Our fire brigades need a remote-controlled robot that goes in where crews can't stand: tank farms, tunnels and burning halls.
We want a tracked firefighting robot with two water monitors, and expect to sell 40 a year.

1. Water: 7,200 L/min from one monitor and 4,800 from the other, together. Pumps give up to 16 bar at the robot, and nothing may burst at that. Hoses are DN80 and bring up to 2,700 L/min each.
2. Spare monitors in stores must fit: the large ones have a 4 inch class 150 foot, the small ones DN100 PN16.
3. Aim: 100° to each side, and from 10° below level to straight up; also by hand without power.
4. The jets must not tip the robot or drive it back.
5. Travel: 18 km/h on firm ground, short 30° slopes, and 200 mm clear under the belly between the tracks.
6. Run 2 h without exhaust, and 16 h on what it carries. Station chargers give 96 V DC, 32 A.
7. Carry 50 kg of gear on each side. Pull 17.8 kN on a rope ahead. Take 6 kN at each towing point on the nose.
8. Size over everything, nozzles upright: 2,900 long, 1,750 wide, 1,900 mm high. Mass 1,300 kg, for our trailers.
9. Electric units to IP65. The robot must keep its own tracks and flanks wet near flames.
10. One stop, on the robot or by radio, must halt all motion.
11. Build cost up to 85,000 euros, with no more than 20,000 euros of tooling for the whole product.
12. We are a general vehicle builder with welding, sheet, tube and machining shops and a paint line. Suppliers nearby do every kind of casting, forging, moulding, extrusion, printing, gear cutting and circuit boards.

---

**Water first, because it pushes back**

The large jet needs 7,200 / 2,700 = 2.7 hoses. I take four, two a side, so that two equal mains can feed it. The small jet needs 1.8, so it gets two, at 2,400 L/min each. That makes six inlets in the tail, each with a check valve.

One common main loses. To carry 12,000 L/min at 13 m/s it needs a 140 mm bore, down the middle where the power units must stand. So two 114.3 x 3 pipes run along the hull's sides to the front monitor, and an 88.9 x 3 pipe goes straight to the rear one. At 16 bar the larger pipe sees 1.6 x 114.3 / (2 x 3) = 30 MPa.

Each nozzle forms a ring-shaped jet round a baffle. The front gap is 3,080 mm². At 8.5 bar the water leaves at 41 m/s, which gives 7,600 L/min, or 7,200 with a coefficient of 0.95. I estimate 14 bar at the inlets. The jets push back with 4.8 and 3.2 kN.

Side by side, the monitors would foul each other's sweep, so they stand in line, over 1.1 m apart, with the rear deck higher. Level and abeam, the jets act 1.15 and 1.17 m up: 4.8 x 1.15 + 3.2 x 1.17 = 9.3 kN m. At 1,300 kg the weight holds 12.75 kN x 0.72 m = 9.2 kN m about the outer wheels' edge. It would just go over. More width would help, but the brief's limit adds only 100 mm a side. So the controller keeps the sum of the level thrusts under 5 kN by raising a jet, and raises both if its tilt sensor finds the robot leaning or sliding. At 5 kN the moment is 5.9 kN m. The price is range: with both at full flow, both must point up 51°, or one steeply while the other stays level.

**Holding the aim**

Each jet's line crosses its elevation axis and lies in one plane with its slew axis, so recoil puts no torque on the drives. They only fight seals, flow and the nozzle's weight. A worm and a bronze wheel turn each axis. The front wheels have 50 teeth, so a 100 rpm gear motor slews the monitor at 12°/s. The motor's 135 W give 12.9 N m; times 50, at about 40% efficiency, that is some 260 N m against the 200 that I rate. The lead angle is 4.8°, which should hold without a brake, and the worm can be turned by hand. A brake on a freer gear would be one more part to release when the power fails.

The rear worms have handwheels. A front worm needs 200 / 50 / 0.4 = 10 N m, which is 500 N at the rim of a 40 mm knob. So each front worm ends in a 19 mm hexagon for a 150 mm ratchet handle: 67 N, in part turns that clear the outlet. The handle is a loose tool that the model leaves out; it lies in a pod. The key switch must be off while it sits on a hexagon, for the motor would whirl it round.

The front slew bearing carries 4.8 kN x 0.23 m = 1.1 kN m. With the water's 12.6 kN at 16 bar, one crossed-roller bearing sees 4.8 + 2 x 1.1 / 0.1125 + 0.44 x 12.6 = 30 kN against 40 static, in 13 mm of height. Two ball bearings would need a longer spigot and a taller monitor.

Below the flanges, each riser is welded into two plates of a stainless bridge that spans the hull. The plates take the jet's moment as a pair of forces, so the thin shell carries none of it.

**Power for two hours and for sixteen**

I reckon on 5.5 kW on average. Two hours take 11 kWh. Sixteen on battery alone would take 88 kWh, eight packs of 112 kg, which is out of the question. An engine alone fails indoors. So a 96 V, 11 kWh battery drives the robot, and a 6 kW diesel generator charges it. The tank holds about 26 litres: at a hopeful 3.3 kWh per litre that is 86 kWh, or 15.6 h, and the battery's 2 h come on top.

**Tracks, speed and slope**

My mass estimate is 1,461 kg, so I size the drive for that: 14.3 kN, with 1.1 kN of rolling resistance. A 30° slope takes 14.3 x 0.5 + 1.1 = 8.3 kN. The sprocket's pitch radius is 157.5 mm, so each side needs 650 N m. Each 9 kW motor gives 21 N m rated and runs to 8,500 rpm. Through 25:1, with about 6% lost in the gears, that is 495 N m and 340 rpm, or 20 km/h. The inverters allow 800 N m at peak. At 30:1 the speed drops to 16.8 km/h, below the brief. At 20:1 the slope that it can hold without a time limit falls from 21° to 16°.

A 35 mm shaft sees 95 MPa of shear at 800 N m on its full section, and more at the key seats, so it is 42CrMo4; fatigue there is still to be calculated. It runs in two tapered roller bearings.

Fixed wheels would be cheaper, but at 18 km/h on rubble they would hammer the hull. Four sprung arms a side give each wheel 72 mm up and 24 down. The first pair carries the nose, so its springs are 15 mm wire against 10.5. A sprung idler takes up the belt as the corner wheels move.

**Making forty a year on 20,000 euros of tooling**

That tooling limit rules out dies. The 20 road-wheel halves per robot make 800 a year, which would suit die casting, but one die could swallow the whole budget. They are sand-cast in A356 and turned all over. Arms and sprockets are sand-cast ductile iron with 2° of draft; the front monitor's body and outlet are sand-cast aluminium.

Hull, shell, fenders and baskets are laser-cut and folded steel, 6.35 mm for the hull and mostly 3.04 or 2.28 outside. An aluminium hull half as thick again would save less than half of the estimated 290 kg for hull, bridges and posts. That still misses the mass target, and it costs more and is harder to weld in the field. The pipework is 304. Tracks, motors, reducers, dampers, winch, cameras and nearly all electrics are bought.

**Cables, assembly and service**

Leads to the monitors leave the shell through glands and cross the joints in coils and slack loops. Stop button, key switch and the radio's stop relay are in series; when the loop opens, tracks, winch, monitors and camera lose power and the track brakes close.

The hull is welded with its posts, then takes drives and arms, battery and generator, and the waterways on their bridges. The shell comes down over all this; its 238 mm front hole passes the 229 mm flange. Tracks, skirts, fenders and monitors follow. Fuses, starter battery and control box are reached through deck hatches. Battery and generator come out only with monitors, fenders, tracks and shell off, and the battery needs the front waterway out too, which I accept.

**Check against the brief**

1. Water: the pipes hold 16 bar by calculation, 30 MPa against about 205 at yield; castings, collectors and seals are to be pressure-tested. Flows and the 14 bar are to be tested.
2. Flanges: met, eight M16 on 190.5 and on 180 mm.
3. Aim: slew met, 160° in front and 120° behind. Dip met, 20° below level over the nose and 13° over the rear pods, where the controller stops it. Straight up: met by the rear monitor, and by the front one when it looks ahead. That one leans 5° forward with its sloping deck, so its nozzle tilts 5° back to stand plumb; turned abeam it gets to 85°, so there it is missed: its flange must be set level. Hand drive: fitted to all four axes; the effort under flow is to be tested. By calculation the front handle needs 67 N at 200 N m, and a rear handwheel 163 N at its rim at 150 N m, which is heavy: that wheel must grow. Both sums leave out the gear motors, which turn along and must be chosen to allow it. Dead ahead, though, the front monitor blocks the rear jet: with the front nozzle upright, the rear one must rise nearly 30°. There the target is missed, as it is for both full jets level at once.
4. Recoil: met by calculation against tipping sideways, only with the thrust limit. Turned to 160°, the front jet tips it ahead with 4.8 x cos 20° x 1.15 = 5.2 kN m. At 1,300 kg the centre of mass must then lie 0.41 m behind the first axle; that is to be worked out, or the limit lowered there. Hand drive escapes that limit and could tip the robot onto its crew: missed. Sliding is to be tested: 5 kN needs a grip of 0.39 at 1,300 kg, and on less the limit must drop.
5. Speed: met, 20 km/h. Slope: the torque is there for short climbs; grip is to be tested. Clearance: met, about 240 mm under the drain hoses' ends. The skirts outside the tracks hang to about 79 mm and will meet rubble first, so their lower edges must be raised.
6. Running time: to be tested, but 2 h empty the battery with no reserve, and 16 h need 3.0 kWh from each litre. Unless draw and fuel use prove lower, battery and tank must grow. Charging socket: met, 96 V and 32 A.
7. Gear: 250 N at 226 mm on each of two arms gives 47 MPa, under a quarter of the arms' yield: met at rest; shocks and fatigue on the move are to be worked out. Towing: the pin sees 92 of its steel's 225 MPa; the nose's nuts are to be tested. Rope pull: the winch is rated for it; its mount is to be tested. At 14.3 kN the robot itself would slide first: missed.
8. Size: met, about 2,620 x 1,550 x 1,680 mm. The nominal 2,500 x 1,550 x 1,600 leaves out fairlead, hose tails and raised nozzle. Mass: missed, about 1,461 kg, 12% over.
9. IP65: specified, but to be confirmed for many units, among them displays, flashers, buttons, brakes, winch, generator and the monitors' motors. Each fender has four sprays and a lance, 24 L/min. They spray upward and ahead, not onto the tracks, so that is missed; the effect is to be tested.
10. Stop: to be tested.
11. Cost: not costed, nor is the tooling; quotes, also for the five castings' patterns, must come before release. Sheet metal, sand castings and bought units serve it.

**Next**

None of this is in the model yet, nor are the level front flange, the larger rear handwheels and the raised skirt edges; all of them hold up its release.

1. Slow-shutting valves that without power let either jet run, never both: 5.5 kN m at most. Their place and their interlock are to be worked out.
2. An aluminium hull after all, with shell, fenders, baskets and pods too, to shed 161 kg and more. The steel posts must then be bolted in, not welded; saving and joints are to be worked out.
3. A tail anchor for 17.8 kN; the hull there is to be calculated.
4. Spray nozzles facing tracks and flanks; their flow is to be worked out.
5. For the buyer: may the rear jet stay blocked dead ahead, and full jets never both be level?

design.py (build123d, millimetres) builds the pieces and their assembly, and ends with product, the parts list, where each made piece names the folder of its shop programs. Its other words: bodies: what moves as one, the first standing still; joins: how the copies of a body hold; joints: a tree, each at 0 in the pose drawn; stops: copies that meet at the end of a range; loops: pins that close a linkage; couples: gears, screws, belts and cables; springs: their two ends; cables: drawn only; order: each copy with the way it comes from, and how far; show: about six seconds of the product at work; carries: the load of its use; yearly: how many are made in a year; spec: the ratings, loads, sizes and flows of such a product; drives: what moves each axis; tools: tool points with their payload. Part 1 of 6:

FILE: design.py
"""Tracked firefighting robot with two water monitors: 1550 wide, 1300 kg, diesel-electric."""
import math
from collections import defaultdict
from contextlib import contextmanager
from functools import cache

from build123d import *


# ---------------------------------------------------------------- stock
T_THIN, T_SHELL, T_BRACKET, T_HULL, T_ARM, T_LUG, T_PLATE = 2.28, 3.04, 4.76, 6.35, 7.94, 9.53, 12.7
T_TRIM, T_CLEAR, T_HEAVY = 1.9, 4, 19.05
PITCH = {3: 0.5, 4: 0.7, 5: 0.8, 6: 1, 8: 1.25, 10: 1.5, 12: 1.75, 16: 2, 20: 2.5}
CLEAR = {3: 3.4, 4: 4.5, 5: 5.5, 6: 6.6, 8: 9, 10: 11, 12: 13.5, 16: 17.5}
SEAM = 0.2  # root gap of a sheet corner, which is welded shut before coating; no bead is drawn
X, Y, Z = Vector(1, 0, 0), Vector(0, 1, 0), Vector(0, 0, 1)
UP, DOWN = (Align.CENTER, Align.CENTER, Align.MIN), (Align.CENTER, Align.CENTER, Align.MAX)
SIDES = (1, -1)  # the robot's left, then its right


# ---------------------------------------------------------------- places
def at(point, z=Z, x=None):
    """A place: its z is the way that a screw's head, a shaft or a face looks."""
    return Plane(origin=point, z_dir=z, x_dir=x).location


def spot(place, *local):
    return (place * Pos(*local)).position


def mirrored(place):
    """The same place on the other side, for a piece that is symmetric about its own YZ plane."""
    p, flip = Plane(place), lambda v: Vector(-v.X, v.Y, v.Z)
    return at(flip(p.origin), flip(p.z_dir), -flip(p.x_dir))


def turned_over(place, t):
    """A flat piece of thickness t, turned over for the other side."""
    return mirrored(place) * Pos(0, 0, t) * Rot(0, 180, 0)


def both(places):
    return [*places, *map(mirrored, places)]


def spots(place, points, z=0):
    return [place * Pos(u, v, z) for u, v in points]


def grid(du, dv, u=0, v=0):
    return [(u + i * du / 2, v + j * dv / 2) for i in SIDES for j in SIDES]


def ring(r, count, start=0):
    return [polar(r, start + 360 * k / count) for k in range(count)]


def radial(r, z, angles):
    return [Rot(0, 0, a) * at((r, 0, z), X) for a in angles]


def symmetric(half):
    """A whole outline from its half on +x."""
    return [*half, *[(-p[0], *tuple(p)[1:]) for p in reversed(half) if abs(tuple(p)[0]) > 1e-9]]


def other_side(points):
    return [(-x, y, z) for x, y, z in points]


# ---------------------------------------------------------------- sketches and features
def outline(plane, corners, r=0):
    """A flat sketch through corners (u, v) or (u, v, radius)."""
    plane = plane if isinstance(plane, Plane) else Plane(plane)
    if sum(a[0] * b[1] - a[1] * b[0] for a, b in zip(corners, corners[1:] + corners[:1])) < 0:
        corners = corners[::-1]
    points, turns = [plane.from_local_coords((c[0], c[1], 0)) for c in corners], []
    for k, p in enumerate(points):
        radius = corners[k][2] if len(corners[k]) > 2 else r
        a, b = (points[k - 1] - p).normalized(), (points[(k + 1) % len(points)] - p).normalized()
        half = math.radians(a.get_angle(b)) / 2
        run = radius / math.tan(half)
        turns.append((p + a * run, p + (a + b).normalized() * (radius / math.sin(half) - radius), p + b * run) if radius else (p, None, p))
    edges = []
    for (start, middle, end), following in zip(turns, turns[1:] + turns[:1]):
        edges += [Edge.make_three_point_arc(start, middle, end)] if middle is not None else []
        edges += [Edge.make_line(end, following[0])] if (following[0] - end).length > 1e-6 else []
    return Face(Wire(edges))


def rect(w, h, u=0, v=0):
    return [(u - w / 2, v - h / 2), (u + w / 2, v - h / 2), (u + w / 2, v + h / 2), (u - w / 2, v + h / 2)]


def profile(corners):
    """Half the section of a round piece: corners (r, z), or (r, z, chamfer)."""
    points = []
    for k, c in enumerate(corners):
        for n in (corners[k - 1], corners[(k + 1) % len(corners)]) if len(c) > 2 else ():
            f = c[2] / math.dist(c[:2], n[:2])
            points.append((c[0] + (n[0] - c[0]) * f, c[1] + (n[1] - c[1]) * f))
        points += [c] if len(c) == 2 else []
    return outline(Plane.XZ, points)


def rod(d, z0, z1, place=Location(), mode=Mode.ADD):
    with Locations(place * Pos(0, 0, z0)):
        Cylinder(d / 2, z1 - z0, align=UP, mode=mode)


def block(xs, ys, zs, r=0, place=Location(), mode=Mode.ADD):
    """A block between limits, with corners rounded about z."""
    extrude(outline(place * Pos(0, 0, zs[0]), rect(xs[1] - xs[0], ys[1] - ys[0], sum(xs) / 2, sum(ys) / 2), r), amount=zs[1] - zs[0], mode=mode)


def drill(places, d, depth=24, above=1):
    with Locations(*[p * Pos(0, 0, above) for p in places]):
        Cylinder(d / 2, depth + above, align=DOWN, mode=Mode.SUBTRACT)


def tap_blind(places, d, depth):
    """A thread of that depth, and the drilled hole three pitches deeper."""
    drill(places, d, depth)
    drill(places, round(d - PITCH[d], 1), depth + 3 * PITCH[d])


def chamfered_bore(d, width, c):
    """Through a boss that lies evenly about z = 0."""
    half = [(0, width / 2), (d / 2 + c, width / 2), (d / 2, width / 2 - c)]
    revolve(profile([*half, *[(r, -z) for r, z in half[::-1]]]), Axis.Z, mode=Mode.SUBTRACT)


def cut_out(place, shapes, r=0, depth=8):
    extrude([outline(place * Pos(0, 0, -depth), s, r) for s in shapes], amount=2 * depth, mode=Mode.SUBTRACT)


def sides_of(points):
    return list(zip(points, points[1:] + points[:1]))


def normal_of(points):
    return sum((a.cross(b) for a, b in sides_of(points)), Vector()).normalized()


def inset(points, by):
    """The outline with each side moved inward by its own distance."""
    inward, out = [normal_of(points).cross(b - a).normalized() for a, b in sides_of(points)], []
    for k, p in enumerate(points):
        m, n, d, e = inward[k - 1], inward[k], by[k - 1], by[k]
        c = m.dot(n)
        out.append(p + (m * (d - e * c) + n * (e - d * c)) / (1 - c * c))
    return out


def shrunk(corners, by, first=None):
    return [(p.X, p.Y) for p in inset([Vector(*c[:2]) for c in corners], [by if first is None else first] + [by] * (len(corners) - 1))]


def folded(t, facets, folds, inside, relief=0, r=None):
    """Sheet metal. facets: the outer faces by name; folds: (face, flange) pairs from the base out; inside: a point behind the base.
    Where two facets meet without a fold, both are set back to a corner seam. relief: a notch at each end of the bends; r: their inside radius."""
    r = r or round(t * (1.3 if t < 6 else 1.5), 1)
    faces = {name: [Vector(*p) for p in points] for name, points in facets.items()}

    def shared(a, b):
        """The side that two facets share, its number in each, and whether it runs the same way in both."""
        for i, (p, q) in enumerate(sides_of(faces[a])):
            for j, (u, v) in enumerate(sides_of(faces[b])):
                if min((p - u).length + (q - v).length, (p - v).length + (q - u).length) < 1e-3:
                    yield i, j, (p - u).length < 1e-3

    def corner(a, i, b, j):
        m, n = (normal_of(faces[f]).cross(q - p).normalized() for f, (p, q) in ((a, sides_of(faces[a])[i]), (b, sides_of(faces[b])[j])))
        return math.pi - math.radians(m.get_angle(n)), n.dot(normal_of(faces[a])) < 0

    base = folds[0][0]
    if normal_of(faces[base]).dot(Vector(*inside) - faces[base][0]) > 0:
        faces[base].reverse()
    for face, flange in folds:
        if next(shared(face, flange))[2]:
            faces[flange].reverse()
    flats, solids = {}, []
    for name in [base, *(flange for _, flange in folds)]:
        back = [0] * len(faces[name])
        for other in faces:
            for i, j, _ in shared(name, other) if other != name else ():
                angle, convex = corner(name, i, other, j)
                bent = (name, other) in folds or (other, name) in folds
                back[i] = (t * convex + r * bent) * math.tan(angle / 2) + SEAM / 2 * (not bent)
        flats[name] = inset(faces[name], back)
        solids.append(Solid.extrude(Face(Wire.make_polygon(flats[name])), normal_of(faces[name]) * -t))
    for face, flange in folds:
        i, j, _ = next(shared(face, flange))
        angle, convex = corner(face, i, flange, j)
        (p, q), (u, v), n = sides_of(flats[face])[i], sides_of(flats[flange])[j], normal_of(faces[face])
        way = (q - p).normalized()
        a, b = p + way * (max(0, (v - p).dot(way)) + relief), q + way * (min(0, (u - q).dot(way)) - relief)
        axis = Axis(a - n * (r + t), way) if convex else Axis(a + n * r, -way)
        solids.append(Solid.revolve(Face(Wire.make_polygon([a, b, b - n * t, a - n * t])), math.degrees(angle), axis))
    return solids[0].fuse(*solids[1:], tol=1e-5)


def strip(points, half):
    """Facets of one width across x, through points (y, z); they are named by number."""
    return {k: [(half, *a), (half, *b), (-half, *b), (-half, *a)] for k, (a, b) in enumerate(zip(points, points[1:]))}


def chain(count):
    return [(k, k + 1) for k in range(count - 1)]


# ---------------------------------------------------------------- standard parts
BUTTON = {4: (7.6, 2.2, 2.5), 5: (9.5, 2.75, 3), 6: (10.5, 3.3, 4), 8: (14, 4.4, 5)}  # ISO 7380: head, height, key
CAP = {3: (5.5, 2.5), 4: (7, 3), 5: (8.5, 4), 6: (10, 5), 8: (13, 6), 10: (16, 8)}  # ISO 4762: head, key
HEXAGON = {8: (13, 5.3), 12: (18, 7.5), 16: (24, 10)}  # ISO 4017: across flats, height
CLINCH = {5: (6.4, 8.7, 2), 6: (8.7, 11, 4), 8: (10.5, 12.7, 5.5), 10: (14, 17.4, 7.5)}  # self-clinching nuts: hole, body, height
WELD_NUT = {8: (10.5, 14, 6.5), 12: (14.8, 19, 10)}  # DIN 929: hole, across flats, height
LOCK_NUT = {6: (10, 7), 8: (13, 9.2)}  # ISO 7040: across flats, height
NUT_HOLE = {d: nut[0] for d, nut in (CLINCH | WELD_NUT).items()}
# Screws without a lock nut or lock washer go in with medium threadlocker, and threads that hold water or fuel with sealant


def hexagon(across, z0, z1, mode=Mode.ADD):
    extrude(outline(Plane.XY.offset(z0), ring(across / math.sqrt(3), 6)), amount=z1 - z0, mode=mode)


def screw_heads(places, d):
    """The socket heads of a bought unit's own screws."""
    for place in places:
        rod(d, -1, d / 4, place)
        extrude(outline(place, ring(0.3 * d, 6)), amount=d / 4, mode=Mode.SUBTRACT)


@cache
def make_button_screw(d, length):
    head, high, key = BUTTON[d]
    with BuildPart() as p:
        revolve(profile([(0, -length), (d / 2, -length, 0.6), (d / 2, 0), (head / 2, 0), (head / 2, 0.15 * high), (0.42 * head, 0.55 * high), (0.62 * key, high), (0, high)]), Axis.Z)
        hexagon(key, 0.4 * high, high, Mode.SUBTRACT)
    return p.part


@cache
def make_cap_screw(d, length):
    head, key = CAP[d]
    with BuildPart() as p:
        revolve(profile([(0, -length), (d / 2, -length, 0.5), (d / 2, 0), (head / 2, 0), (head / 2, d, d / 10), (0, d)]), Axis.Z)
        hexagon(key, 0.45 * d, d, Mode.SUBTRACT)
    return p.part


@cache
def make_hexagon_bolt(d, length):
    with BuildPart() as p:
        revolve(profile([(0, -length), (d / 2, -length, 0.6), (d / 2, 0), (0, 0)]), Axis.Z)
        hexagon(HEXAGON[d][0], 0, HEXAGON[d][1])
    return p.part


@cache
def make_countersunk_screw(d, length):
    with BuildPart() as p:
        revolve(profile([(0, -length), (d / 2, -length, 0.6), (d / 2, -0.62 * d), (1.12 * d, 0), (0, 0)]), Axis.Z)
        hexagon(0.6 * d, -0.4 * d, 0, Mode.SUBTRACT)
    return p.part


@cache
def make_set_screw(d, length):
    with BuildPart() as p:
        revolve(profile([(0, -length), (d / 2, -length, 0.6), (d / 2, 0, 0.5), (0, 0)]), Axis.Z)
        hexagon(d / 2, -d / 2, 0, Mode.SUBTRACT)
    return p.part


@cache
def make_nut(d, across, high):
    with BuildPart() as p:
        hexagon(across, 0, high)
        rod(d, 0, high, mode=Mode.SUBTRACT)
    return p.part


@cache
def make_lock_nut(d):
    across, high = LOCK_NUT[d]
    with BuildPart() as p:
        hexagon(across, 0, 0.74 * high)
        revolve(profile([(0, 0), (0.47 * across, 0), (0.47 * across, high, d / 9), (0, high)]), Axis.Z)
        rod(d, 0, high, mode=Mode.SUBTRACT)
    return p.part


@cache
def make_clinch_nut(d):
    # without the knurl and the undercut that the sheet flows into
    shank, body, high = CLINCH[d]
    with BuildPart() as p:
        revolve(profile([(d / 2, -0.9), (shank / 2, -0.9), (shank / 2, 0), (body / 2, 0), (body / 2, high), (d / 2, high)]), Axis.Z)
    return p.part


@cache
def make_weld_nut(d):
    hole, across, high = WELD_NUT[d]
    with BuildPart() as p:
        hexagon(across, 0, high)
        rod(hole - 0.2, -0.9, 0)
        rod(d, -1, high, mode=Mode.SUBTRACT)
    return p.part


@cache
def make_clinch_stud(d, length):
    # without its ribbed head and undercut, which sink flush into the sheet
    with BuildPart() as p:
        revolve(profile([(0, 0), (d / 2, 0), (d / 2, length, 0.6), (0, length)]), Axis.Z)
    return p.part


@cache
def make_ring(bore, outside, width):
    """A washer, bush, gasket or bearing ring, standing on z = 0."""
    with BuildPart() as p:
        Cylinder(outside / 2, width, align=UP)
        rod(bore, 0, width, mode=Mode.SUBTRACT)
    return p.part


@cache
def make_race(bore, outside, width, inner):
    """A bearing's inner or outer ring, chamfered where it meets its seat."""
    a, b = ((0.4,), ()) if inner else ((), (0.4,))
    with BuildPart() as p:
        revolve(profile([(bore / 2, 0, *a), (outside / 2, 0, *b), (outside / 2, width, *b), (bore / 2, width, *a)]), Axis.Z)
    return p.part


@cache
def make_circlip(bore, outside, width):
    with BuildPart() as p:
        add(make_ring(bore, outside, width))
        block((0, outside), (-4, 4), (0, width), mode=Mode.SUBTRACT)
    return p.part


@cache
def make_o_ring(bore, cord):
    with BuildPart() as p:
        Torus((bore + cord) / 2, cord / 2)
    return p.part


@cache
def make_key(w, h, length):
    """DIN 6885 A, lying along x."""
    with BuildPart() as p:
        extrude(outline(Plane.XY, rect(length, w), w / 2), amount=h)
        chamfer(p.edges().group_by(Axis.Z)[0] + p.edges().group_by(Axis.Z)[-1], w / 20)
    return p.part


def key_seat(w, length, floor, z, angle=0):
    extrude(outline(Rot(0, 0, angle) * Plane.YZ.offset(floor).location, rect(w, length, 0, z), w / 2), amount=20, mode=Mode.SUBTRACT)


# ================================================================ hull and shell
RAKE, DECK_DROP = 5, 23  # deck, fenders and front monitor lean nose-down on a level chassis
DECK = Pos(0, 0, -DECK_DROP) * Rot(RAKE, 0, 0)  # the raked frame; "deck" sizes are measured in it
DECK_UP = Plane(DECK).z_dir


def level(height, y):
    """How high a height of the raked frame is above the floor at y."""
    return height / math.cos(math.radians(RAKE)) + y * math.tan(math.radians(RAKE)) - DECK_DROP


def between(a, b, f):
    return tuple(u + (v - u) * f for u, v in zip(a, b))


SHELL_X, NOSE_X = 440, 334  # half widths
FIT_GAP, PACKER = 1.5, (32, 13)  # weldments nest with this gap a side, which slotted shims (size, slot) fill at each screw
HULL_X = SHELL_X - T_SHELL - FIT_GAP
INSIDE_X = HULL_X - T_HULL
NOSE_Y, CORNER_Y, KNEE_Y, HULL_TAIL_Y, TAIL_Y = -1088, -985, -913, 976, 1048
FLOOR_Z, CHIN_Z, HEEL_Z, HULL_TOP, ROOF_Z = 250, 468, 294, 750, 961
FLOOR_Y = (-853, 870)
FLOOR_TOP = FLOOR_Z + T_HULL
RIM, LAP, DECK_Z = 690, 735, 835  # deck heights: the shell's lower edge, the hull's top inside it, the front deck
CHIN_CORNER = between((NOSE_Y, CHIN_Z), (FLOOR_Y[0], FLOOR_Z), (CORNER_Y - NOSE_Y) / (FLOOR_Y[0] - NOSE_Y))
NOSE_TOP, CORNER_TOP = (NOSE_Y, level(RIM - 4, NOSE_Y)), (CORNER_Y, level(RIM - 4, CORNER_Y))
HULL_LINE = [CHIN_CORNER, (FLOOR_Y[0], FLOOR_Z), (FLOOR_Y[1], FLOOR_Z), (HULL_TAIL_Y, HEEL_Z), (HULL_TAIL_Y, HULL_TOP)]
HULL = {
    **strip(HULL_LINE, HULL_X),
    0: symmetric([(NOSE_X, NOSE_Y, CHIN_Z), (HULL_X, *CHIN_CORNER), (HULL_X, FLOOR_Y[0], FLOOR_Z)]),
    "nose": symmetric([(NOSE_X, *NOSE_TOP), (NOSE_X, NOSE_Y, CHIN_Z)]),
    "side": [(HULL_X, *p) for p in [*HULL_LINE, (400, HULL_TOP), (-930, level(LAP, -930)), (-960, level(RIM - 4, -960)), CORNER_TOP]],
    "corner": [(NOSE_X, *NOSE_TOP), (NOSE_X, NOSE_Y, CHIN_Z), (HULL_X, *CHIN_CORNER), (HULL_X, *CORNER_TOP)],
}
HULL |= {name + " right": other_side(HULL[name]) for name in ("side", "corner")}
HULL_SIDE_BEND = 15  # inside radius, for S355
MIDDLE = (0, 0, 600)  # a point inside the body
CROSS_Y, CROSS_TUBE = (-212, 505), (38.1, 3.175)  # floor cross members
HULL_NOSE, HULL_TAIL = at((0, NOSE_Y, 0), -Y, X), at((0, HULL_TAIL_Y, 0), Y, -X)
CHIN = at((0, NOSE_Y, CHIN_Z), (0, FLOOR_Z - CHIN_Z, NOSE_Y - FLOOR_Y[0]), X)
HULL_FLOOR = Pos(0, 0, FLOOR_TOP)
DRAINS = [(0, y) for y in (-700, 470, 852)]  # one in each bay of the floor
DRAIN_GLANDS = spots(HULL_FLOOR, [(190, -682), (-190, -682), (360, 830), (-320, 830), (-360, 830)])  # for the waterways' drain hoses

ROOF_X, FLANK_SLOPE, FLANK_Z = 218, 0.86, 770.08  # the flanks fall from the roof's edge to the side walls
flank = lambda y, z: (ROOF_X + (ROOF_Z - z) / FLANK_SLOPE, y, z)
BROW, KNEE = (NOSE_X, NOSE_Y, level(RIM, NOSE_Y)), (SHELL_X, KNEE_Y, level(DECK_Z, KNEE_Y))
TEMPLE = (SHELL_X, *between(BROW, KNEE, (CORNER_Y - NOSE_Y) / (KNEE_Y - NOSE_Y))[1:])
CHEEK = (SHELL_X, CORNER_Y, level(RIM, CORNER_Y))
FLANK_FRONT = flank((FLANK_Z - level(DECK_Z, 0)) / math.tan(math.radians(RAKE)), FLANK_Z)
COWL_TIP, COWL_FOOT, COWL_TOP = (0, -362, level(DECK_Z, -362)), flank(-27, level(DECK_Z, -27)), flank(536, ROOF_Z)
COWL_UP = normal_of([Vector(p) for p in (COWL_TIP, COWL_FOOT, COWL_TOP)])
on_cowl = lambda x, y: (x, y, COWL_TIP[2] - (COWL_UP.X * x + COWL_UP.Y * (y - COWL_TIP[1])) / COWL_UP.Z)
RIDGE_TOP = on_cowl(0, COWL_TIP[1] - (ROOF_Z - COWL_TIP[2]) * COWL_UP.Z / COWL_UP.Y)
ROOF_REAR, TAIL_TOP, FLANK_REAR, TAIL_FOOT = flank(930, ROOF_Z), flank(TAIL_Y, 899), flank(TAIL_Y, FLANK_Z), (SHELL_X, TAIL_Y, 755)
SHELL = {
    "glacis": symmetric([BROW, TEMPLE, KNEE]),
    "deck": symmetric([KNEE, FLANK_FRONT, COWL_FOOT, COWL_TIP]),
    "roof": symmetric([RIDGE_TOP, COWL_TOP, ROOF_REAR]),
    "console": symmetric([ROOF_REAR, TAIL_TOP]),
    "tail": symmetric([TAIL_TOP, FLANK_REAR, TAIL_FOOT, (158, TAIL_Y, 755), (158, TAIL_Y, 860), (140, TAIL_Y, 876)]),
    "corner": [BROW, CHEEK, TEMPLE],
    "cowl": [COWL_TIP, COWL_FOOT, COWL_TOP, RIDGE_TOP],
    "flank": [FLANK_FRONT, FLANK_REAR, TAIL_TOP, ROOF_REAR, COWL_TOP, COWL_FOOT],
    "wall": [CHEEK, (SHELL_X, 400, level(RIM, 400)), (SHELL_X, HULL_TAIL_Y, level(RIM, 400)), TAIL_FOOT, FLANK_REAR, FLANK_FRONT, KNEE, TEMPLE],
}
SHELL |= {name + " right": other_side(SHELL[name]) for name in ("corner", "cowl", "flank", "wall")}
GLACIS_RISE = Vector(0, KNEE[1] - BROW[1], KNEE[2] - BROW[2]).normalized()
GLACIS = at((0, *KNEE[1:]), X.cross(GLACIS_RISE), X)  # v runs up the slope to the knee
FORE_DECK = DECK * Pos(0, 0, DECK_Z)
CONSOLE = at((0, *between(ROOF_REAR, TAIL_TOP, 0.5)[1:]), (0, ROOF_Z - TAIL_TOP[2], TAIL_Y - ROOF_REAR[1]), -X)
SHELL_TAIL = at((0, TAIL_Y, 0), Y, -X)
SHELL_SCREWS = [at((SHELL_X, y, 728), X) for y in (714, 900)]
NOSE_TAB = at((250, NOSE_Y + T_HULL + 0.1, 555), Y, -X)  # ties the shell's brow to the hull
NOSE_SCREW = HULL_NOSE * Pos(250, 555)

FRONT_MONITOR_Y, REAR_MONITOR_Y = -447, 610  # deck, floor
FRONT_FLANGE, REAR_FLANGE = DECK * Pos(0, FRONT_MONITOR_Y, 880), Pos(0, REAR_MONITOR_Y, 985)
COLLAR = Pos(0, REAR_MONITOR_Y, ROOF_Z)
COLLAR_SCREWS = ring(130, 6)

# Hatches lie on the shell. Each has its own frame: u along its hinge line, v across the hatch.
HATCH = {
    "deck": dict(frame=FORE_DECK * Pos(137, -500) * Rot(0, 0, -90), corners=[(-282, 2), (268, 2), (182, 262), (-472, 225)], hinges=(-190, 205), handle=(-155, 205, 0), slots=[]),
    "louvre": dict(frame=at(on_cowl(40, 60), COWL_UP, Vector(COWL_TIP) - Vector(RIDGE_TOP)), corners=[(-332, 2), (335, 2), (42, 298), (-396, 166)], hinges=(-265, 215), handle=(-130, 208, 16),
                   slots=[*[(u, 82) for u in range(-315, 190, 56)], (21, 225), (77, 180)]),
    "side": dict(frame=at(flank(745, 933), (FLANK_SLOPE, 0, 1), -Y), corners=[(-172, 2), (200, 2), (400, 110), (400, 186), (-230, 186), (-230, 75)], hinges=(-120, 105), handle=(215, 140, 0),
                 slots=[(-140, 85), (-140, 140), (-10, 55), (40, 110), (-10, 155)]),
}
HINGE_SCREW_U, HINGE_SCREW_V, HINGE_AXIS, LEAF, HINGE_OPENS = 19, 17, 7, 4, 70
HANDLE_PITCH, HANDLE_SEAT = 112, 7
hinges_of = lambda kind: [HATCH[kind]["frame"] * Pos(u, 0, T_SHELL) for u in HATCH[kind]["hinges"]]
hinge_screws = lambda hinges, way: [p for h in hinges for p in spots(h, [(s * HINGE_SCREW_U, way * HINGE_SCREW_V) for s in SIDES], LEAF)]
handle_of = lambda kind: Pos(*HATCH[kind]["handle"][:2], T_SHELL) * Rot(0, 0, HATCH[kind]["handle"][2])
handle_screws = lambda handles: [p for h in handles for p in spots(h, [(s * HANDLE_PITCH / 2, 0) for s in SIDES], HANDLE_SEAT)]
STRIP_FRONT = symmetric([(0, -798), (135, -769), (135, FRONT_MONITOR_Y - 0.5)])  # the fixed deck plates on each side of the riser
STRIP_REAR = symmetric([(135, FRONT_MONITOR_Y + 0.5), (135, -222), (0, -323)])
NOSE_HATCH = [(222, -9), (434, -9), (434, -70), (338, -218), (114, -218), (114, -180)]
NOSE_HATCH_SCREWS = [(230, -21), (422, -21), (331, -206), (126, -206)]
NOSE_HANDLE, SOCKET, SOCKET_PITCH = Pos(303, -76, T_SHELL), (222, -142), 50
NOSE_SPRAY = GLACIS * Pos(153, -48)
LAMP = DECK * Pos(355, -806, DECK_Z)
LAMP_LEAD = LAMP * Pos(-45, 22)
LAMP_SCREWS = [(s * 13, 0) for s in SIDES]
WELL_X, WELL_Y, WELL_Z = 70, (-1076, -928), 577  # the camera's recess: half width, front and back, underside
CAMERA = Pos(0, -1002, WELL_Z + T_SHELL)
CAMERA_SCREWS = ring(48, 4, 45)
HOOD_X, HOOD_TOP, HOOD_Y, HOOD_FOOT = 76, 946, (-1004, -846), (-22, -172)  # deck sizes; the foot's ends down the glacis
HOOD_FEET = [(96, v) for v in (-36, -97, -158)]
HOOD_SCREWS = spots(GLACIS, HOOD_FEET, T_CLEAR)
HOOD_ROOF = DECK * Pos(0, sum(HOOD_Y) / 2, HOOD_TOP)
HOOD_ROOF_SCREWS = grid(186, 132)
HOOD_BACK, HOOD_BACK_SCREWS = FORE_DECK * Pos(0, -836), grid(100, 0, 0, 19)[::2]
FLASHER, FLASHER_SCREWS = SHELL_TAIL * Pos(-282, 810), grid(84, 52)
BUTTON_PLACE = SHELL_TAIL * Pos(-369, 795)
PANEL = symmetric([(205, 54), (262, -54)])
PANEL_SCREWS = symmetric([(0, 46), (196, 42), (242, -42), (0, -46)])
REAR_SHELL_SCREWS = spots(COLLAR, COLLAR_SCREWS) + spots(CONSOLE, PANEL_SCREWS) + both(spots(FLASHER, FLASHER_SCREWS))
DISPLAYS, PANEL_GAUGE, ISOLATOR = grid(276, 0)[::2], (58, 0), (-66, 0)
AERIAL = (-12, 0)
TOW = HULL_NOSE * Pos(247, 510)
TOW_SCREWS = [(-52, 17), (0, 17), (52, 17), (-52, -18), (52, -18)]
TOW_LUG_X, TOW_PIN = 33, (-6, 40, 22.225)  # the pin: below the middle, ahead of the base, across
LOWER_LUGS = [CHIN * Pos(325, -v) for v in (108, 214)]
LOWER_LUG_X, LOWER_SCREWS, LOWER_EYE = 16, grid(76, 52), (2, 20, 19.7)
GRILLE_Z, GUARD_X = (455, 690), 245
GRILLE_SCREWS = [(s * 190, sum(GRILLE_Z) / 2 + v) for s in SIDES for v in (-95, -60, 40, 95)]
TAIL_CAMERA, TAIL_CAMERA_SIZE, TAIL_CAMERA_SCREWS = HULL_TAIL * Pos(0, 687, T_SHELL), (200, 54, 70), grid(220, 0, 0, -7)[::2]
HEEL_SCREWS = spots(HULL_TAIL, [(u, 314) for u in (-405, -135, 135, 405)])  # for a skid plate
CHIN_COVER, CHIN_COVER_SIZE = CHIN * Pos(0, -170), (480, 190)
CHIN_COVER_SCREWS = [*grid(456, 166), *grid(456, 56), *grid(260, 166)]
FAN, FAN_SIZE, FAN_PITCH, EXHAUST, EXHAUST_D = (60, sum(GRILLE_Z) / 2), (180, 65), 152.7, (-110, 610), 50  # behind the tail's grille
TAIL_BOLTS = [p for s in SIDES for p in grid(80, 52, s * 320, 359)]  # for a towing hitch
LUG_SCREWS = both(spots(TOW, TOW_SCREWS) + [s for lug in LOWER_LUGS for s in spots(lug, LOWER_SCREWS)])


@cache
def make_hull_pan():
    with BuildPart() as p:
        add(folded(T_HULL, HULL, [(1, 0), (0, "nose"), (1, 2), (2, 3)], MIDDLE))
        cut_out(HULL_TAIL, [rect(156, 640, s * MAIN_X, 760) for s in SIDES] + [rect(316, 100, 0, HULL_TOP + 5), rect(330, FAN_SIZE[0] + 10, 0, FAN[1])], 10)
        drill(spots(HULL_TAIL, GRILLE_SCREWS), 6)
        drill(HEEL_SCREWS + spots(TAIL_CAMERA, TAIL_CAMERA_SCREWS) + spots(CHIN_COVER, CHIN_COVER_SCREWS), 5)
        cut_out(CHIN_COVER, [rect(80, 120, s * 168) for s in SIDES], 25)  # to wash the hull out
        drill(spots(HULL_TAIL, TAIL_BOLTS) + LUG_SCREWS, NUT_HOLE[10])
        drill(both([NOSE_SCREW, *EAR_BOLTS]), CLEAR[8])
        drill(WINCH_LEADS, 20.5)
        drill(spots(HULL_FLOOR, DRAINS) + DRAIN_GLANDS, 16.5)
        for (d, _), points in FLOOR_STUDS.items():
            drill(spots(HULL_FLOOR, points), d)
    return p.part


@cache
def make_hull_side(side):
    with BuildPart() as p:
        add(folded(T_HULL, HULL, [("side", "corner")], MIDDLE, r=HULL_SIDE_BEND))
        drill([at((HULL_X, *yz), X) for yz in POSTS], POST_FOOT + 0.3)
        drill([DRIVE], DRIVE_PILOT + 0.3)
        drill(spots(DRIVE, DRIVE_SCREWS), CLEAR[10])
        drill(FENDER_ARM_SCREWS + TAIL_ARM_SCREWS + SHELL_SCREWS, NUT_HOLE[8])
        drill(FRONT_BRIDGE_BOLTS, CLEAR[12])
        drill(HOOP_BOLTS + HANGER_BOLTS, CLEAR[8])
        if side < 0:
            mirror(about=Plane.YZ, mode=Mode.REPLACE)
    return p.part


@cache
def make_cross_member():
    size, wall = CROSS_TUBE
    with BuildPart() as p:
        extrude(outline(Plane.YZ, rect(size, size), 2 * wall), amount=INSIDE_X - 0.2, both=True)
        extrude(outline(Plane.YZ, rect(size - 2 * wall, size - 2 * wall), wall), amount=INSIDE_X, both=True, mode=Mode.SUBTRACT)
        drill([Pos(0, 0, size / 2)], 7, wall + 1)  # vent
    return p.part


@cache
def make_slotted_shim():
    size, slot = PACKER
    with BuildPart() as p:
        extrude(outline(Plane.XY, rect(size, size), 3), amount=FIT_GAP)
        cut_out(Location(), [rect(size + slot, slot, -size / 2)], slot / 2)
    return p.part


def hatch_opening(kind, sides=SIDES):
    for side in sides:
        frame = HATCH[kind]["frame"]
        cut_out(frame if side > 0 else turned_over(frame, 0), [shrunk(HATCH[kind]["corners"], 12, 8)], 8, 5)
    screws = hinge_screws(hinges_of(kind), -1)
    drill(both(screws) if len(sides) > 1 else screws, NUT_HOLE[5], 12)


@cache
def make_front_shell():
    with BuildPart() as p:
        add(folded(T_SHELL, SHELL, [("deck", "glacis"), ("glacis", "corner"), ("glacis", "corner right")], MIDDLE))
        hatch_opening("deck")
        drill([FORE_DECK * Pos(0, FRONT_MONITOR_Y)], 238)
        opening = shrunk(NOSE_HATCH, 24)
        cut_out(GLACIS, [opening, [(-u, v) for u, v in opening], rect(2 * (WELL_X - T_SHELL), 188, 0, -119)], 3, 5)
        drill(both(spots(GLACIS, NOSE_HATCH_SCREWS) + HOOD_SCREWS) + spots(HOOD_BACK, HOOD_BACK_SCREWS), NUT_HOLE[5], 9)
        drill(both(spots(LAMP, LAMP_SCREWS)), NUT_HOLE[6], 5)
        drill(both([NOSE_SPRAY]), 16.5, 5)
        drill(both([LAMP_LEAD]), 12.5, 5)
        drill([FORE_DECK * Pos(*FRONT_LEAD)], 16.5)
    return p.part


@cache
def make_shell_flank(side):
    with BuildPart() as p:
        add(folded(T_SHELL, SHELL, [("flank", "wall")], MIDDLE))
        hatch_opening("side", [1])
        drill(FENDER_ARM_SCREWS + SHELL_SCREWS, CLEAR[8], 14)
        drill([SPRAY_PORT], 20.5, 5)
        if side < 0:
            mirror(about=Plane.YZ, mode=Mode.REPLACE)
    return p.part


@cache
def make_engine_cowl():
    with BuildPart() as p:
        add(folded(T_SHELL, SHELL, [("cowl", "cowl right")], MIDDLE))
        hatch_opening("louvre")
    return p.part


@cache
def make_rear_shell():
    with BuildPart() as p:
        add(folded(T_SHELL, SHELL, [("roof", "console"), ("console", "tail")], MIDDLE))
        drill([COLLAR], 226)
        drill(REAR_SHELL_SCREWS, NUT_HOLE[5], 5)
        cut_out(CONSOLE, [rect(370, 70)], 8, 5)
        for place in both([FLASHER]):
            cut_out(place, [rect(66, 70)], 8, 5)
        drill(both([BUTTON_PLACE]), 22.3, 5)
        drill([Pos(*REAR_LEAD, ROOF_Z)], 16.5)
    return p.part


def under_glacis(y):
    return KNEE[2] + (y - KNEE_Y) * GLACIS_RISE.Z / GLACIS_RISE.Y - (T_SHELL + SEAM) / GLACIS_RISE.Y


@cache
def make_well_cheek():
    front, back = WELL_Y[0] + 8, WELL_Y[1]
    with BuildPart() as p:
        extrude(outline(Plane.XY, [(front, WELL_Z), (back, WELL_Z), (back, under_glacis(back - 6)), (back - 6, under_glacis(back - 6)), (front, under_glacis(front))]), amount=T_SHELL)
    return p.part


@cache
def make_camera_well():
    front, back = WELL_Y[0] + 8, WELL_Y[1]
    with BuildPart() as p:
        add(folded(T_SHELL, strip([(front, WELL_Z), (back, WELL_Z), (back, under_glacis(back - T_SHELL))], WELL_X - T_SHELL - 0.1), chain(2), (0, back - 50, WELL_Z + 50)))
        drill(spots(CAMERA, CAMERA_SCREWS), CLEAR[6], 5)
        drill([CAMERA], 20.5, 5)
    return p.part


TAB_TOP = under_glacis(NOSE_TAB.position.Y + T_ARM / 2) + 0.15 - NOSE_TAB.position.Z
TAB_MITRE, TAB_W = math.degrees(math.atan2(GLACIS_RISE.Z, GLACIS_RISE.Y)), 50.8


@cache
def make_nose_tab():
    """Flat bar, mitred to lie against the glacis."""
    rise = T_ARM / 2 * math.tan(math.radians(TAB_MITRE))
    with BuildPart() as p:
        extrude(outline(Plane.YZ, [(-14, 0), (TAB_TOP - rise, 0), (TAB_TOP + rise, T_ARM), (-14, T_ARM)]), amount=TAB_W / 2, both=True)
        drill([Pos(0, 0, T_ARM)], 8)
    return p.part


@cache
def make_hatch(kind):
    h = HATCH[kind]
    with BuildPart() as p:
        extrude(outline(Plane.XY, h["corners"], 4), amount=T_SHELL)
        drill(hinge_screws([Pos(u, 0, T_SHELL) for u in h["hinges"]], 1) + handle_screws([handle_of(kind)]), NUT_HOLE[5])
        if h["slots"]:
            cut_out(Location(), [rect(*((9, 72) if kind == "louvre" else (72, 9)), u, v) for u, v in h["slots"]], 4.5)
    return p.part


@cache
def make_deck_plate(front):
    with BuildPart() as p:
        extrude(outline(Plane.XY, STRIP_FRONT if front else STRIP_REAR), amount=T_SHELL)
        drill([Pos(0, FRONT_MONITOR_Y, T_SHELL)], MAIN_D + 2)
        drill([FORE_DECK.inverse() * s for s in both(hinge_screws(hinges_of("deck"), -1))], CLEAR[5])
        if front:
            drill([Pos(*FRONT_LEAD, T_SHELL)], 26)
    return p.part


@cache
def make_deck_collar():
    with BuildPart() as p:
        add(make_ring(222, 284, T_SHELL))
        drill(spots(Pos(0, 0, T_SHELL), COLLAR_SCREWS), CLEAR[5])
    return p.part


@cache
def make_nose_hatch(socket):
    with BuildPart() as p:
        extrude(outline(Plane.XY, NOSE_HATCH, 4), amount=T_SHELL)
        drill(spots(Pos(0, 0, T_SHELL), NOSE_HATCH_SCREWS), CLEAR[5])
        drill(handle_screws([NOSE_HANDLE]), NUT_HOLE[5])
        if socket:
            drill([Pos(*SOCKET, T_SHELL)], 42)
            drill(spots(Pos(*SOCKET, T_SHELL), grid(SOCKET_PITCH, SOCKET_PITCH)), NUT_HOLE[5])
    return p.part


@cache
def make_control_panel():
    top = Pos(0, 0, T_SHELL)
    with BuildPart() as p:
        extrude(outline(Plane.XY, PANEL, 5), amount=T_SHELL)
        drill(spots(top, PANEL_SCREWS), CLEAR[5])
        cut_out(Location(), [rect(72.2, 52.2, *centre) for centre in DISPLAYS], 1)
        drill(spots(top, [PANEL_GAUGE]), 42.2)
        drill(spots(top, [ISOLATOR, AERIAL]), 22.3)
    return p.part


@cache
def make_tail_grille():
    low, high = GRILLE_Z
    y = HULL_TAIL_Y
    wing = [(GUARD_X, y, low), (GUARD_X, y, high), (GUARD_X, y + 205, high - 55), (GUARD_X, y + 170, low - 28)]
    face = HULL_TAIL * Pos(0, 0, T_SHELL)
    facets = {"face": symmetric(wing[:2]), "left": wing, "right": other_side(wing)}
    with BuildPart() as p:
        add(folded(T_SHELL, facets, [("face", "left"), ("face", "right")], (0, y + 50, high)))
        drill(spots(face, GRILLE_SCREWS), CLEAR[6])
        drill(spots(face, grid(FAN_PITCH, FAN_PITCH, *FAN)), CLEAR[5])
        cut_out(face, [rect(round(math.sqrt(DUCT_D ** 2 - (30 * k) ** 2)) - 8, 11, FAN[0], FAN[1] + k * 15) for k in range(-5, 6)], 5.5)
        drill([face * Pos(*EXHAUST)], EXHAUST_D + 2)
        drill(spots(TAIL_CAMERA, TAIL_CAMERA_SCREWS), CLEAR[5])
    return p.part


@cache
def make_hood_cheek(side):
    """A clear side of the camera's hood, with a foot on the glacis and a lip under the roof."""
    foot = [tuple(spot(GLACIS, u, v, T_CLEAR)) for u, v in [(HOOD_X, HOOD_FOOT[0]), (HOOD_X, HOOD_FOOT[1]), (108, HOOD_FOOT[1]), (108, HOOD_FOOT[0])]]
    lip = [tuple(spot(DECK, x, y, HOOD_TOP - T_CLEAR)) for x, y in [(HOOD_X, HOOD_Y[0]), (HOOD_X, HOOD_Y[1]), (103, HOOD_Y[1]), (103, HOOD_Y[0])]]
    toe = tuple(spot(GLACIS, HOOD_X, HOOD_FOOT[1] - 30, T_CLEAR + 22))
    with BuildPart() as p:
        add(folded(T_CLEAR, {"pane": [foot[0], foot[1], toe, lip[0], lip[1]], "foot": foot, "lip": lip}, [("pane", "foot"), ("pane", "lip")], MIDDLE))
        drill(HOOD_SCREWS, CLEAR[5], 6)
        drill(spots(HOOD_ROOF, HOOD_ROOF_SCREWS[:2]), CLEAR[4], 6)
        if side < 0:
            mirror(about=Plane.YZ, mode=Mode.REPLACE)
    return p.part


@cache
def make_hood_strip():
    with BuildPart() as p:
        block((HOOD_X + 6, 108), HOOD_FOOT[::-1], (0, T_TRIM), 2)
        drill([GLACIS.inverse() * s for s in HOOD_SCREWS], CLEAR[5], 6, 3)
    return p.part


@cache
def make_hood_roof():
    with BuildPart() as p:
        extrude(outline(Plane.XY, rect(206, HOOD_Y[1] - HOOD_Y[0]), 5), amount=T_CLEAR)
        drill(spots(Pos(0, 0, T_CLEAR), HOOD_ROOF_SCREWS), CLEAR[4])
    return p.part


@cache
def make_hood_back():
    with BuildPart() as p:
        add(folded(T_THIN, strip([(28, 0), (0, 0), (0, HOOD_TOP - DECK_Z)], HOOD_X), chain(2), (0, 20, 50)))
        drill(spots(Pos(0, 0, T_THIN), HOOD_BACK_SCREWS), CLEAR[5])
    return p.part


@cache
def make_chin_cover():
    with BuildPart() as p:
        extrude(outline(Plane.XY, rect(*CHIN_COVER_SIZE), 8), amount=T_THIN)
        drill(spots(Pos(0, 0, T_THIN), CHIN_COVER_SCREWS), CLEAR[5])
    return p.part


@cache
def make_lug_base(tow):
    with BuildPart() as p:
        extrude(outline(Plane.XY, rect(136, 68) if tow else rect(104, 80), 10), amount=T_LUG)
        drill(spots(Pos(0, 0, T_LUG), TOW_SCREWS if tow else LOWER_SCREWS), CLEAR[10])
    return p.part


@cache
def make_lug(tow):
    v, ahead, d = TOW_PIN if tow else LOWER_EYE
    with BuildPart() as p:
        extrude(outline(Plane.XY, [(-31, 0), (31, 0), (v + 19, ahead + 21, 19), (v - 22, ahead + 21, 19)]), amount=T_LUG)
        drill([Pos(v, ahead, T_LUG)], d + 0.3)
    return p.part


@cache
def make_tow_pin():
    with BuildPart() as p:
        Cylinder(TOW_PIN[2] / 2, 2 * TOW_LUG_X + T_LUG + 12)
    return p.part


# ================================================================ fenders, baskets and pods, in the raked frame
FENDER_X, RECESS_X, FENDER_Z = (442, 775), 740, 837
FENDER_TIP, FENDER_KNEE, FENDER_BACK, FENDER_TAIL = (-995, 666), (-842, FENDER_Z), (501, FENDER_Z), (1070, 314)
TAIL_DOWN = Vector(0, FENDER_TAIL[0] - FENDER_BACK[0], FENDER_TAIL[1] - FENDER_BACK[1]).normalized()
TAIL_UP = X.cross(TAIL_DOWN)
off_tail = lambda h: tuple(Vector(0, *FENDER_TAIL) + TAIL_UP * h)[1:]

FENDER_ARM_Y, FENDER_ARM_W, TAIL_ARM_AT = (-715, -352, -5, 300), 80, 600  # arms under the fenders, and one that far down the tail
FENDER_UNDER = FENDER_Z - T_SHELL
ARM_FOOT, ARM_SCREW_Z, ARM_SCREW_Y, ARM_REACH = 694, 712, 22, 725
TAIL_ARM = at(Vector(HULL_X - SHELL_X, *FENDER_BACK) + TAIL_DOWN * TAIL_ARM_AT, TAIL_UP, X) * Pos(0, 0, -FENDER_Z)  # its foot lies on the hull
arm_screws = lambda arm: [DECK * arm * at((SHELL_X + T_LUG, s * ARM_SCREW_Y, ARM_SCREW_Z), X) for s in SIDES]
FENDER_ARM_SCREWS, TAIL_ARM_SCREWS = [s for y in FENDER_ARM_Y for s in arm_screws(Pos(0, y))], arm_screws(TAIL_ARM)
FENDER_SCREW_X, BASKET_SCREW_X = 478, (622, 710)
FENDER_SCREWS = [Pos(FENDER_SCREW_X, y, FENDER_Z) for y in FENDER_ARM_Y] + [TAIL_ARM * Pos(x, 0, FENDER_Z) for x in (FENDER_SCREW_X, BASKET_SCREW_X[1])]
BASKET_SCREWS = [Pos(x, y, FENDER_Z + T_THIN) for x in BASKET_SCREW_X for y in FENDER_ARM_Y[::3]]
SPRAY_X, SPRAY_D, SPRAY_WALL, SPRAY_Y = 510, 21.3, 2.8, (-765, -439, -123, 175)  # 1/2 inch pipe
SPRAY_Z = FENDER_UNDER - T_LUG - SPRAY_D / 2
SPRAY_BEND_Y, SPRAY_BEND_R, SPRAY_DROP, SPRAY_NOSE, SPRAY_END = -790, 65, 22, 48, 345
SPRAY_TIP = Pos(SPRAY_X, SPRAY_BEND_Y, SPRAY_Z - SPRAY_BEND_R) * Rot(SPRAY_DROP, 0, 0) * at((0, -SPRAY_NOSE, SPRAY_BEND_R), -Y, X)
SPRAY_FEED = at((SPRAY_X, SPRAY_END, SPRAY_Z), Y)
SADDLE, SADDLE_SCREWS = Pos(SPRAY_X, SPRAY_BEND_Y + 6, FENDER_Z), grid(56, 0)[::2]
SPRAY_PORT = DECK * at((SHELL_X, -620, 760), X)  # the feed hose's way through the shell
BASKET_X, BASKET_HALF, BASKET_HIGH, BASKET_Y, BASKET_NOSE = 666, 109, 112, (-824, 398), (34, -900)
CRADLE_Y = -66
CRADLE_SCREWS = [(x - BASKET_X, FENDER_ARM_Y[2] - CRADLE_Y) for x in BASKET_SCREW_X]  # into the arm below
CRADLE = DECK * Pos(-BASKET_X, CRADLE_Y, FENDER_Z + T_THIN)
POD_X, POD_HALF, POD_TOP_Z, POD_FRONT_HALF, POD_BACK_HALF = 612, 162, 945, 95, 50
POD_HINGES = [at((s * 110, *FENDER_TAIL), TAIL_DOWN, -X) for s in SIDES]
POD_HANDLE = Pos(0, 700, POD_TOP_Z)
POD_TOP_FRONT, POD_TOP_BACK, POD_REAR_Y, POD_REAR_TOP = 650, 856, 1209, 611
on_tail = lambda y, h=1.5: (y, FENDER_Z + (y - FENDER_BACK[0]) * TAIL_DOWN.Z / TAIL_DOWN.Y + h / TAIL_UP.Z)
POD_FOOT = on_tail(POD_TOP_FRONT - (POD_TOP_Z - on_tail(POD_TOP_FRONT)[1]) / (1 - TAIL_DOWN.Z / TAIL_DOWN.Y))  # the front leans back 45 degrees
POD_FACE = at((0, POD_TOP_FRONT, POD_TOP_Z), (0, -1, 1), X)
POD_SEAT = at((0, *on_tail(POD_FOOT[0] + 24, T_THIN)), TAIL_UP, X)
POD_SEAT_SCREWS = [(s * 60, 0) for s in SIDES]
LATCH_REACH = 46
LATCH, LATCH_SCREWS = POD_FACE * Pos(0, -LATCH_REACH), [(0, -19), (0, -33)]
KEEPER, KEEPER_SCREWS = Pos(0, POD_TOP_FRONT, POD_TOP_Z), [(s * 21, 14) for s in SIDES]
in_pod = lambda places: [Pos(POD_X, 0, 0) * p for p in places]


@cache
def make_fender(side):
    xi, xo = FENDER_X
    lip = off_tail(-70)
    front, rear = [(xo, -611, FENDER_Z), (xo, -611, 764)], [(xo, 180, FENDER_Z), (xo, *FENDER_BACK)]
    slant = [(RECESS_X + 5, -545, FENDER_Z), (RECESS_X + 5, -545, 768)]
    recess = [(RECESS_X, -533, FENDER_Z), (RECESS_X, 175, FENDER_Z)]
    reliefs = [(RECESS_X - 12, -538, FENDER_Z), (RECESS_X - 12, -533, FENDER_Z)], [(RECESS_X - 12, 175, FENDER_Z), (RECESS_X - 12, 180, FENDER_Z)]
    across = lambda a, b: [(xi, *a), (xo, *a), (xo, *b), (xi, *b)]
    facets = {
        "top": [(xi, *FENDER_KNEE), (xo, *FENDER_KNEE), front[0], slant[0], *reliefs[0], *recess, *reliefs[1], *rear, (xi, *FENDER_BACK)],
        "nose": across(FENDER_TIP, FENDER_KNEE), "tail": across(FENDER_BACK, FENDER_TAIL), "lip": across(FENDER_TAIL, lip),
        "front side": [(xo, *FENDER_KNEE), (xo, *FENDER_TIP), (xo, -985, 657), (xo, -950, 688), (xo, -691, 688), *front[::-1]],
        "slant": [*front, *slant[::-1]],
        "recess": [*recess, (RECESS_X, 175, 760), (RECESS_X, -533, 768)],
        "rear side": [*rear, (xo, *FENDER_TAIL), (xo, *lip), (xo, 937, 243), (xo, 451, 688), (xo, 252, 691), (xo, 180, 761)],
        "inner side": [(xi, *p) for p in (FENDER_KNEE, FENDER_BACK, FENDER_TAIL, lip, (475, 780), (FENDER_KNEE[0], 780))],
    }
    folds = [("top", "front side"), ("front side", "slant"), ("top", "recess"), ("top", "rear side"), ("top", "inner side"), ("top", "nose"), ("top", "tail"), ("tail", "lip")]
    nose = at((SPRAY_X, *between(FENDER_KNEE, FENDER_TIP, 0.44)), (0, FENDER_TIP[1] - FENDER_Z, FENDER_KNEE[0] - FENDER_TIP[0]), X)
    with BuildPart() as p:
        add(folded(T_SHELL, facets, folds, (600, 0, 700)))
        for y in FENDER_ARM_Y:  # notches for the arms' bends
            block((xi - 10, xi + 12), (y - FENDER_ARM_W / 2 - 2, y + FENDER_ARM_W / 2 + 2), (770, 850), mode=Mode.SUBTRACT)
        block((xi - 10, xi + T_SHELL + 0.05), (-FENDER_ARM_W / 2 - 2, 300), (700, 850), place=TAIL_ARM * Pos(SHELL_X - HULL_X, 0), mode=Mode.SUBTRACT)
        drill(FENDER_SCREWS + BASKET_SCREWS, CLEAR[8], 8)
        drill(spots(SADDLE, SADDLE_SCREWS), CLEAR[5], 5)
        cut_out(Pos(0, 0, FENDER_Z), [rect(34, 20, SPRAY_X + 4, y) for y in SPRAY_Y], 10, 5)
        cut_out(nose, [rect(32, 116)], 16, 5)
        drill(in_pod(hinge_screws(POD_HINGES, -1) + spots(POD_SEAT, POD_SEAT_SCREWS)), NUT_HOLE[5], 9)
        drill([at((xo, 553, 751), X)], 24, 5)
        cut_out(at((xo, 905, 405), X, TAIL_DOWN), [rect(90, 22)], 11, 5)
        if side < 0:
            drill(spots(Pos(BASKET_X, CRADLE_Y, FENDER_Z), CRADLE_SCREWS), CLEAR[8], 5)
            mirror(about=Plane.YZ, mode=Mode.REPLACE)
    return p.part


@cache
def make_fender_arm():
    """In its own frame the arm reaches out along y."""
    with BuildPart() as p:
        add(folded(T_LUG, strip([(SHELL_X, ARM_FOOT), (SHELL_X, FENDER_UNDER), (ARM_REACH, FENDER_UNDER)], FENDER_ARM_W / 2), [(1, 0)], (0, 600, 700)))
        with Locations(*[at((s * ARM_SCREW_Y, SHELL_X + T_LUG, ARM_SCREW_Z), Y) for s in SIDES]):  # flush, for the track passes here
            CounterSinkHole(CLEAR[8] / 2, 8.96, 12, 90)
        drill([Pos(0, x, FENDER_UNDER) for x in (FENDER_SCREW_X, *BASKET_SCREW_X)], 8, 12)
    return p.part


@cache
def make_spray_pipe():
    with BuildPart() as p:
        with BuildLine() as path:
            run = Line((SPRAY_X, SPRAY_END, SPRAY_Z), (SPRAY_X, SPRAY_BEND_Y, SPRAY_Z))
            bend = TangentArc(run @ 1, spot(SPRAY_TIP, 0, 0, -SPRAY_NOSE), tangent=run % 1)
            Line(bend @ 1, SPRAY_TIP.position)
        with BuildSketch(Plane(run @ 0, z_dir=run % 0)):
            Circle(SPRAY_D / 2)
            Circle(SPRAY_D / 2 - SPRAY_WALL, mode=Mode.SUBTRACT)
        sweep(path=path.line)
        drill([Pos(SPRAY_X, y, SPRAY_Z + SPRAY_D / 2) for y in SPRAY_Y], 9, SPRAY_D / 2)
        drill([SPRAY_TIP, SPRAY_FEED], 18, 15)
        drill([SPRAY_TIP, SPRAY_FEED], 16.5, 19.5)
    return p.part


BOSS_H, BOSS_THREAD = FENDER_UNDER + 5 - SPRAY_Z - SPRAY_D / 2, 10


@cache
def make_threaded_boss():
    with BuildPart() as p:
        revolve(profile([(2.5, -4), (4.45, -4, 0.3), (4.45, 0), (8.5, 0), (8.5, BOSS_H, 0.5), (5, BOSS_H), (5, BOSS_H - BOSS_THREAD - 1), (4.5, BOSS_H - BOSS_THREAD - 1), (4.5, 2), (2.5, 2)]), Axis.Z)
    return p.part


@cache
def make_pipe_saddle():
    """Holds the spray pipe's nose to the fender."""
    axis, r = SPRAY_Z - FENDER_Z, SPRAY_D / 2
    with BuildPart() as p:
        extrude(outline(Plane.XZ, symmetric([(35, -T_SHELL), (35, -T_SHELL - 8), (r + 5, -T_SHELL - 8, 3), (r + 5, axis - r - 5, r + 4)])), amount=6, both=True)
        extrude(outline(Plane.XZ, symmetric([(r, 0), (r, axis - r, r)])), amount=6, both=True, mode=Mode.SUBTRACT)
        drill(spots(Location(), SADDLE_SCREWS), 5)
    return p.part


@cache
def make_lance():
    """The spray nozzle that looks out of a fender's nose; it screws into the pipe."""
    with BuildPart() as p:
        revolve(profile([(4, -12), (9, -12, 1), (9, 0), (12, 0), (12, 92, 1.5), (9.5, 92), (9.5, 114), (11, 114), (11, 130, 1.5), (4, 130)]), Axis.Z)
    return p.part


@cache
def make_basket():
    front, rear = BASKET_Y
    plan = symmetric([(BASKET_NOSE[0], BASKET_NOSE[1]), (BASKET_HALF, front), (BASKET_HALF, rear)])
    facets = {k: [(*a, 0), (*b, 0), (*b, BASKET_HIGH), (*a, BASKET_HIGH)] for k, (a, b) in enumerate(sides_of(plan))}
    wall = lambda k: at((*between(*sides_of(plan)[k], 0.5), 0), (Vector(*sides_of(plan)[k][1]) - Vector(*sides_of(plan)[k][0])).cross(Z), Vector(*sides_of(plan)[k][1]) - Vector(*sides_of(plan)[k][0]))
    low, high = 24, 96
    leaning = lambda u, w, lean: [(u, low), (u + w, low), (u + w + lean, high), (u + lean, high)]
    with BuildPart() as p:
        add(folded(T_THIN, {"floor": [(*c, 0) for c in plan], **facets}, [("floor", k) for k in (5, 0, 4, 2, 1, 3)], (0, 0, 50), 3))
        slots = [[(-590, low), (-578, low), (-530, high), (-590, high)]] + [leaning(u, 46, 82) for u in range(-555, 450, 102)] + [[(568, low), (592, low), (592, 48)]]
        cut_out(wall(1), slots, 4, 4)
        cut_out(wall(3), [[(-u, v) for u, v in s] for s in slots], 4, 4)
        cut_out(wall(2), [rect(160, 56, 0, 68)], 28, 4)
        cut_out(wall(5), [[(-16, low), (16, low), (25, high), (-25, high)]], 5, 4)
        cut_out(wall(0), [leaning(-38, 38, 38)], 5, 4)
        cut_out(wall(4), [[(-u, v) for u, v in leaning(-38, 38, 38)]], 5, 4)
        rows = [y for y in range(-660, 260, 100) if abs(y + 30 - CRADLE_Y) > 60]
        cut_out(Location(), [[(s * u, y + v) for u, v in ((a, b), (a + 32, b + 24), (a + 32, b + 64), (a, b + 40))] for y in rows for s in SIDES for a, b in ((7, -22), (53, 0))], 5, 4)
        drill([Pos(-BASKET_X, 0, -FENDER_Z) * s for s in BASKET_SCREWS], CLEAR[8])
        drill([Pos(u, CRADLE_Y + v, T_THIN) for u, v in CRADLE_SCREWS], CLEAR[8])
    return p.part


@cache
def make_cradle():
    with BuildPart() as p:
        add(folded(T_THIN, strip([(CRADLE_SCREWS[0][1] + 12, 0), (0, 0), (0, 105)], 84), chain(2), (0, 20, 50)))
        drill([at((0, 0, 112), -Y)], 158)
        drill(spots(Pos(0, 0, T_THIN), CRADLE_SCREWS), CLEAR[8])
    return p.part


def pod_facets():
    a, b, c = (POD_FRONT_HALF, POD_TOP_FRONT, POD_TOP_Z), (POD_BACK_HALF, POD_TOP_BACK, POD_TOP_Z), (POD_BACK_HALF, POD_REAR_Y, POD_REAR_TOP)
    d, e = (POD_HALF, *off_tail((POD_REAR_Y - FENDER_TAIL[0]) / TAIL_UP.Y)), (POD_HALF, *off_tail(1.5))
    h = tuple(Vector(d) + (Vector(b) - Vector(c)) * 1.19)
    g = (POD_HALF, *on_tail(h[1] - (h[2] - on_tail(h[1])[1]) / (1 - TAIL_DOWN.Z / TAIL_DOWN.Y)))
    rim, front = normal_of([Vector(p) for p in (b, h, d)]).cross(Z), normal_of([Vector(p) for p in (a, g, h)])
    shoulder = tuple(Vector(b) + rim * ((Vector(a) - Vector(b)).dot(front) / rim.dot(front)))
    cheek = {"chamfer": [b, shoulder, h, d, c], "side": [h, g, e, d], "front": [a, (POD_FRONT_HALF, *POD_FOOT), g, h, shoulder]}
    return {**{k: symmetric(half) for k, half in enumerate([[a, shoulder, b], [b, c], [c, d], [d, e]])}, **cheek, **{name + " right": other_side(f) for name, f in cheek.items()}}


@cache
def make_pod_back():
    with BuildPart() as p:
        add(folded(T_THIN, pod_facets(), [(1, 2), (2, 3), (1, 0)], (0, 900, 700)))
        drill(hinge_screws(POD_HINGES, 1) + handle_screws([POD_HANDLE]) + spots(KEEPER, KEEPER_SCREWS), NUT_HOLE[5], 12)
        drill([at((0, *FENDER_TAIL), TAIL_DOWN)], 64, 5)
    return p.part


@cache
def make_pod_cheek(side):
    with BuildPart() as p:
        add(folded(T_THIN, pod_facets(), [("side", "chamfer"), ("side", "front")], (0, 900, 700)))
        if side < 0:
            mirror(about=Plane.YZ, mode=Mode.REPLACE)
    return p.part


@cache
def make_pod_front():
    """The pod's fixed front, which carries the latch."""
    heel = tuple(Vector(0, *POD_FOOT) - Vector(0, 1, 1) * (1.5 / (TAIL_UP.Y + TAIL_UP.Z)))[1:]
    top = tuple(spot(POD_FACE, 0, -5))[1:]
    with BuildPart() as p:
        add(folded(T_THIN, strip([top, heel, on_tail(heel[0] + 36, 0)], POD_FRONT_HALF - 2), chain(2), (0, 800, 800)))
        drill(spots(POD_SEAT, POD_SEAT_SCREWS), CLEAR[5], 4)
        drill(spots(LATCH, LATCH_SCREWS), NUT_HOLE[5], 4)
    return p.part


@cache
def make_hinge_leaf(step):
    """The fixed leaf of a stop hinge, with its pin; step: how far below the hatch it lies."""
    with BuildPart() as p:
        block((-28, 28), (-25, -6.5), (-step, LEAF), 3)
        along = at((0, 0, HINGE_AXIS), X)
        for s in SIDES:
            block(sorted((s * 10.2, s * 24)), (-8, -1), (0, LEAF))
            rod(12, *sorted((s * 10.2, s * 28)), along)
        rod(5, -11, 11, along)
        drill(hinge_screws([Location()], -1), CLEAR[5])
    return p.part
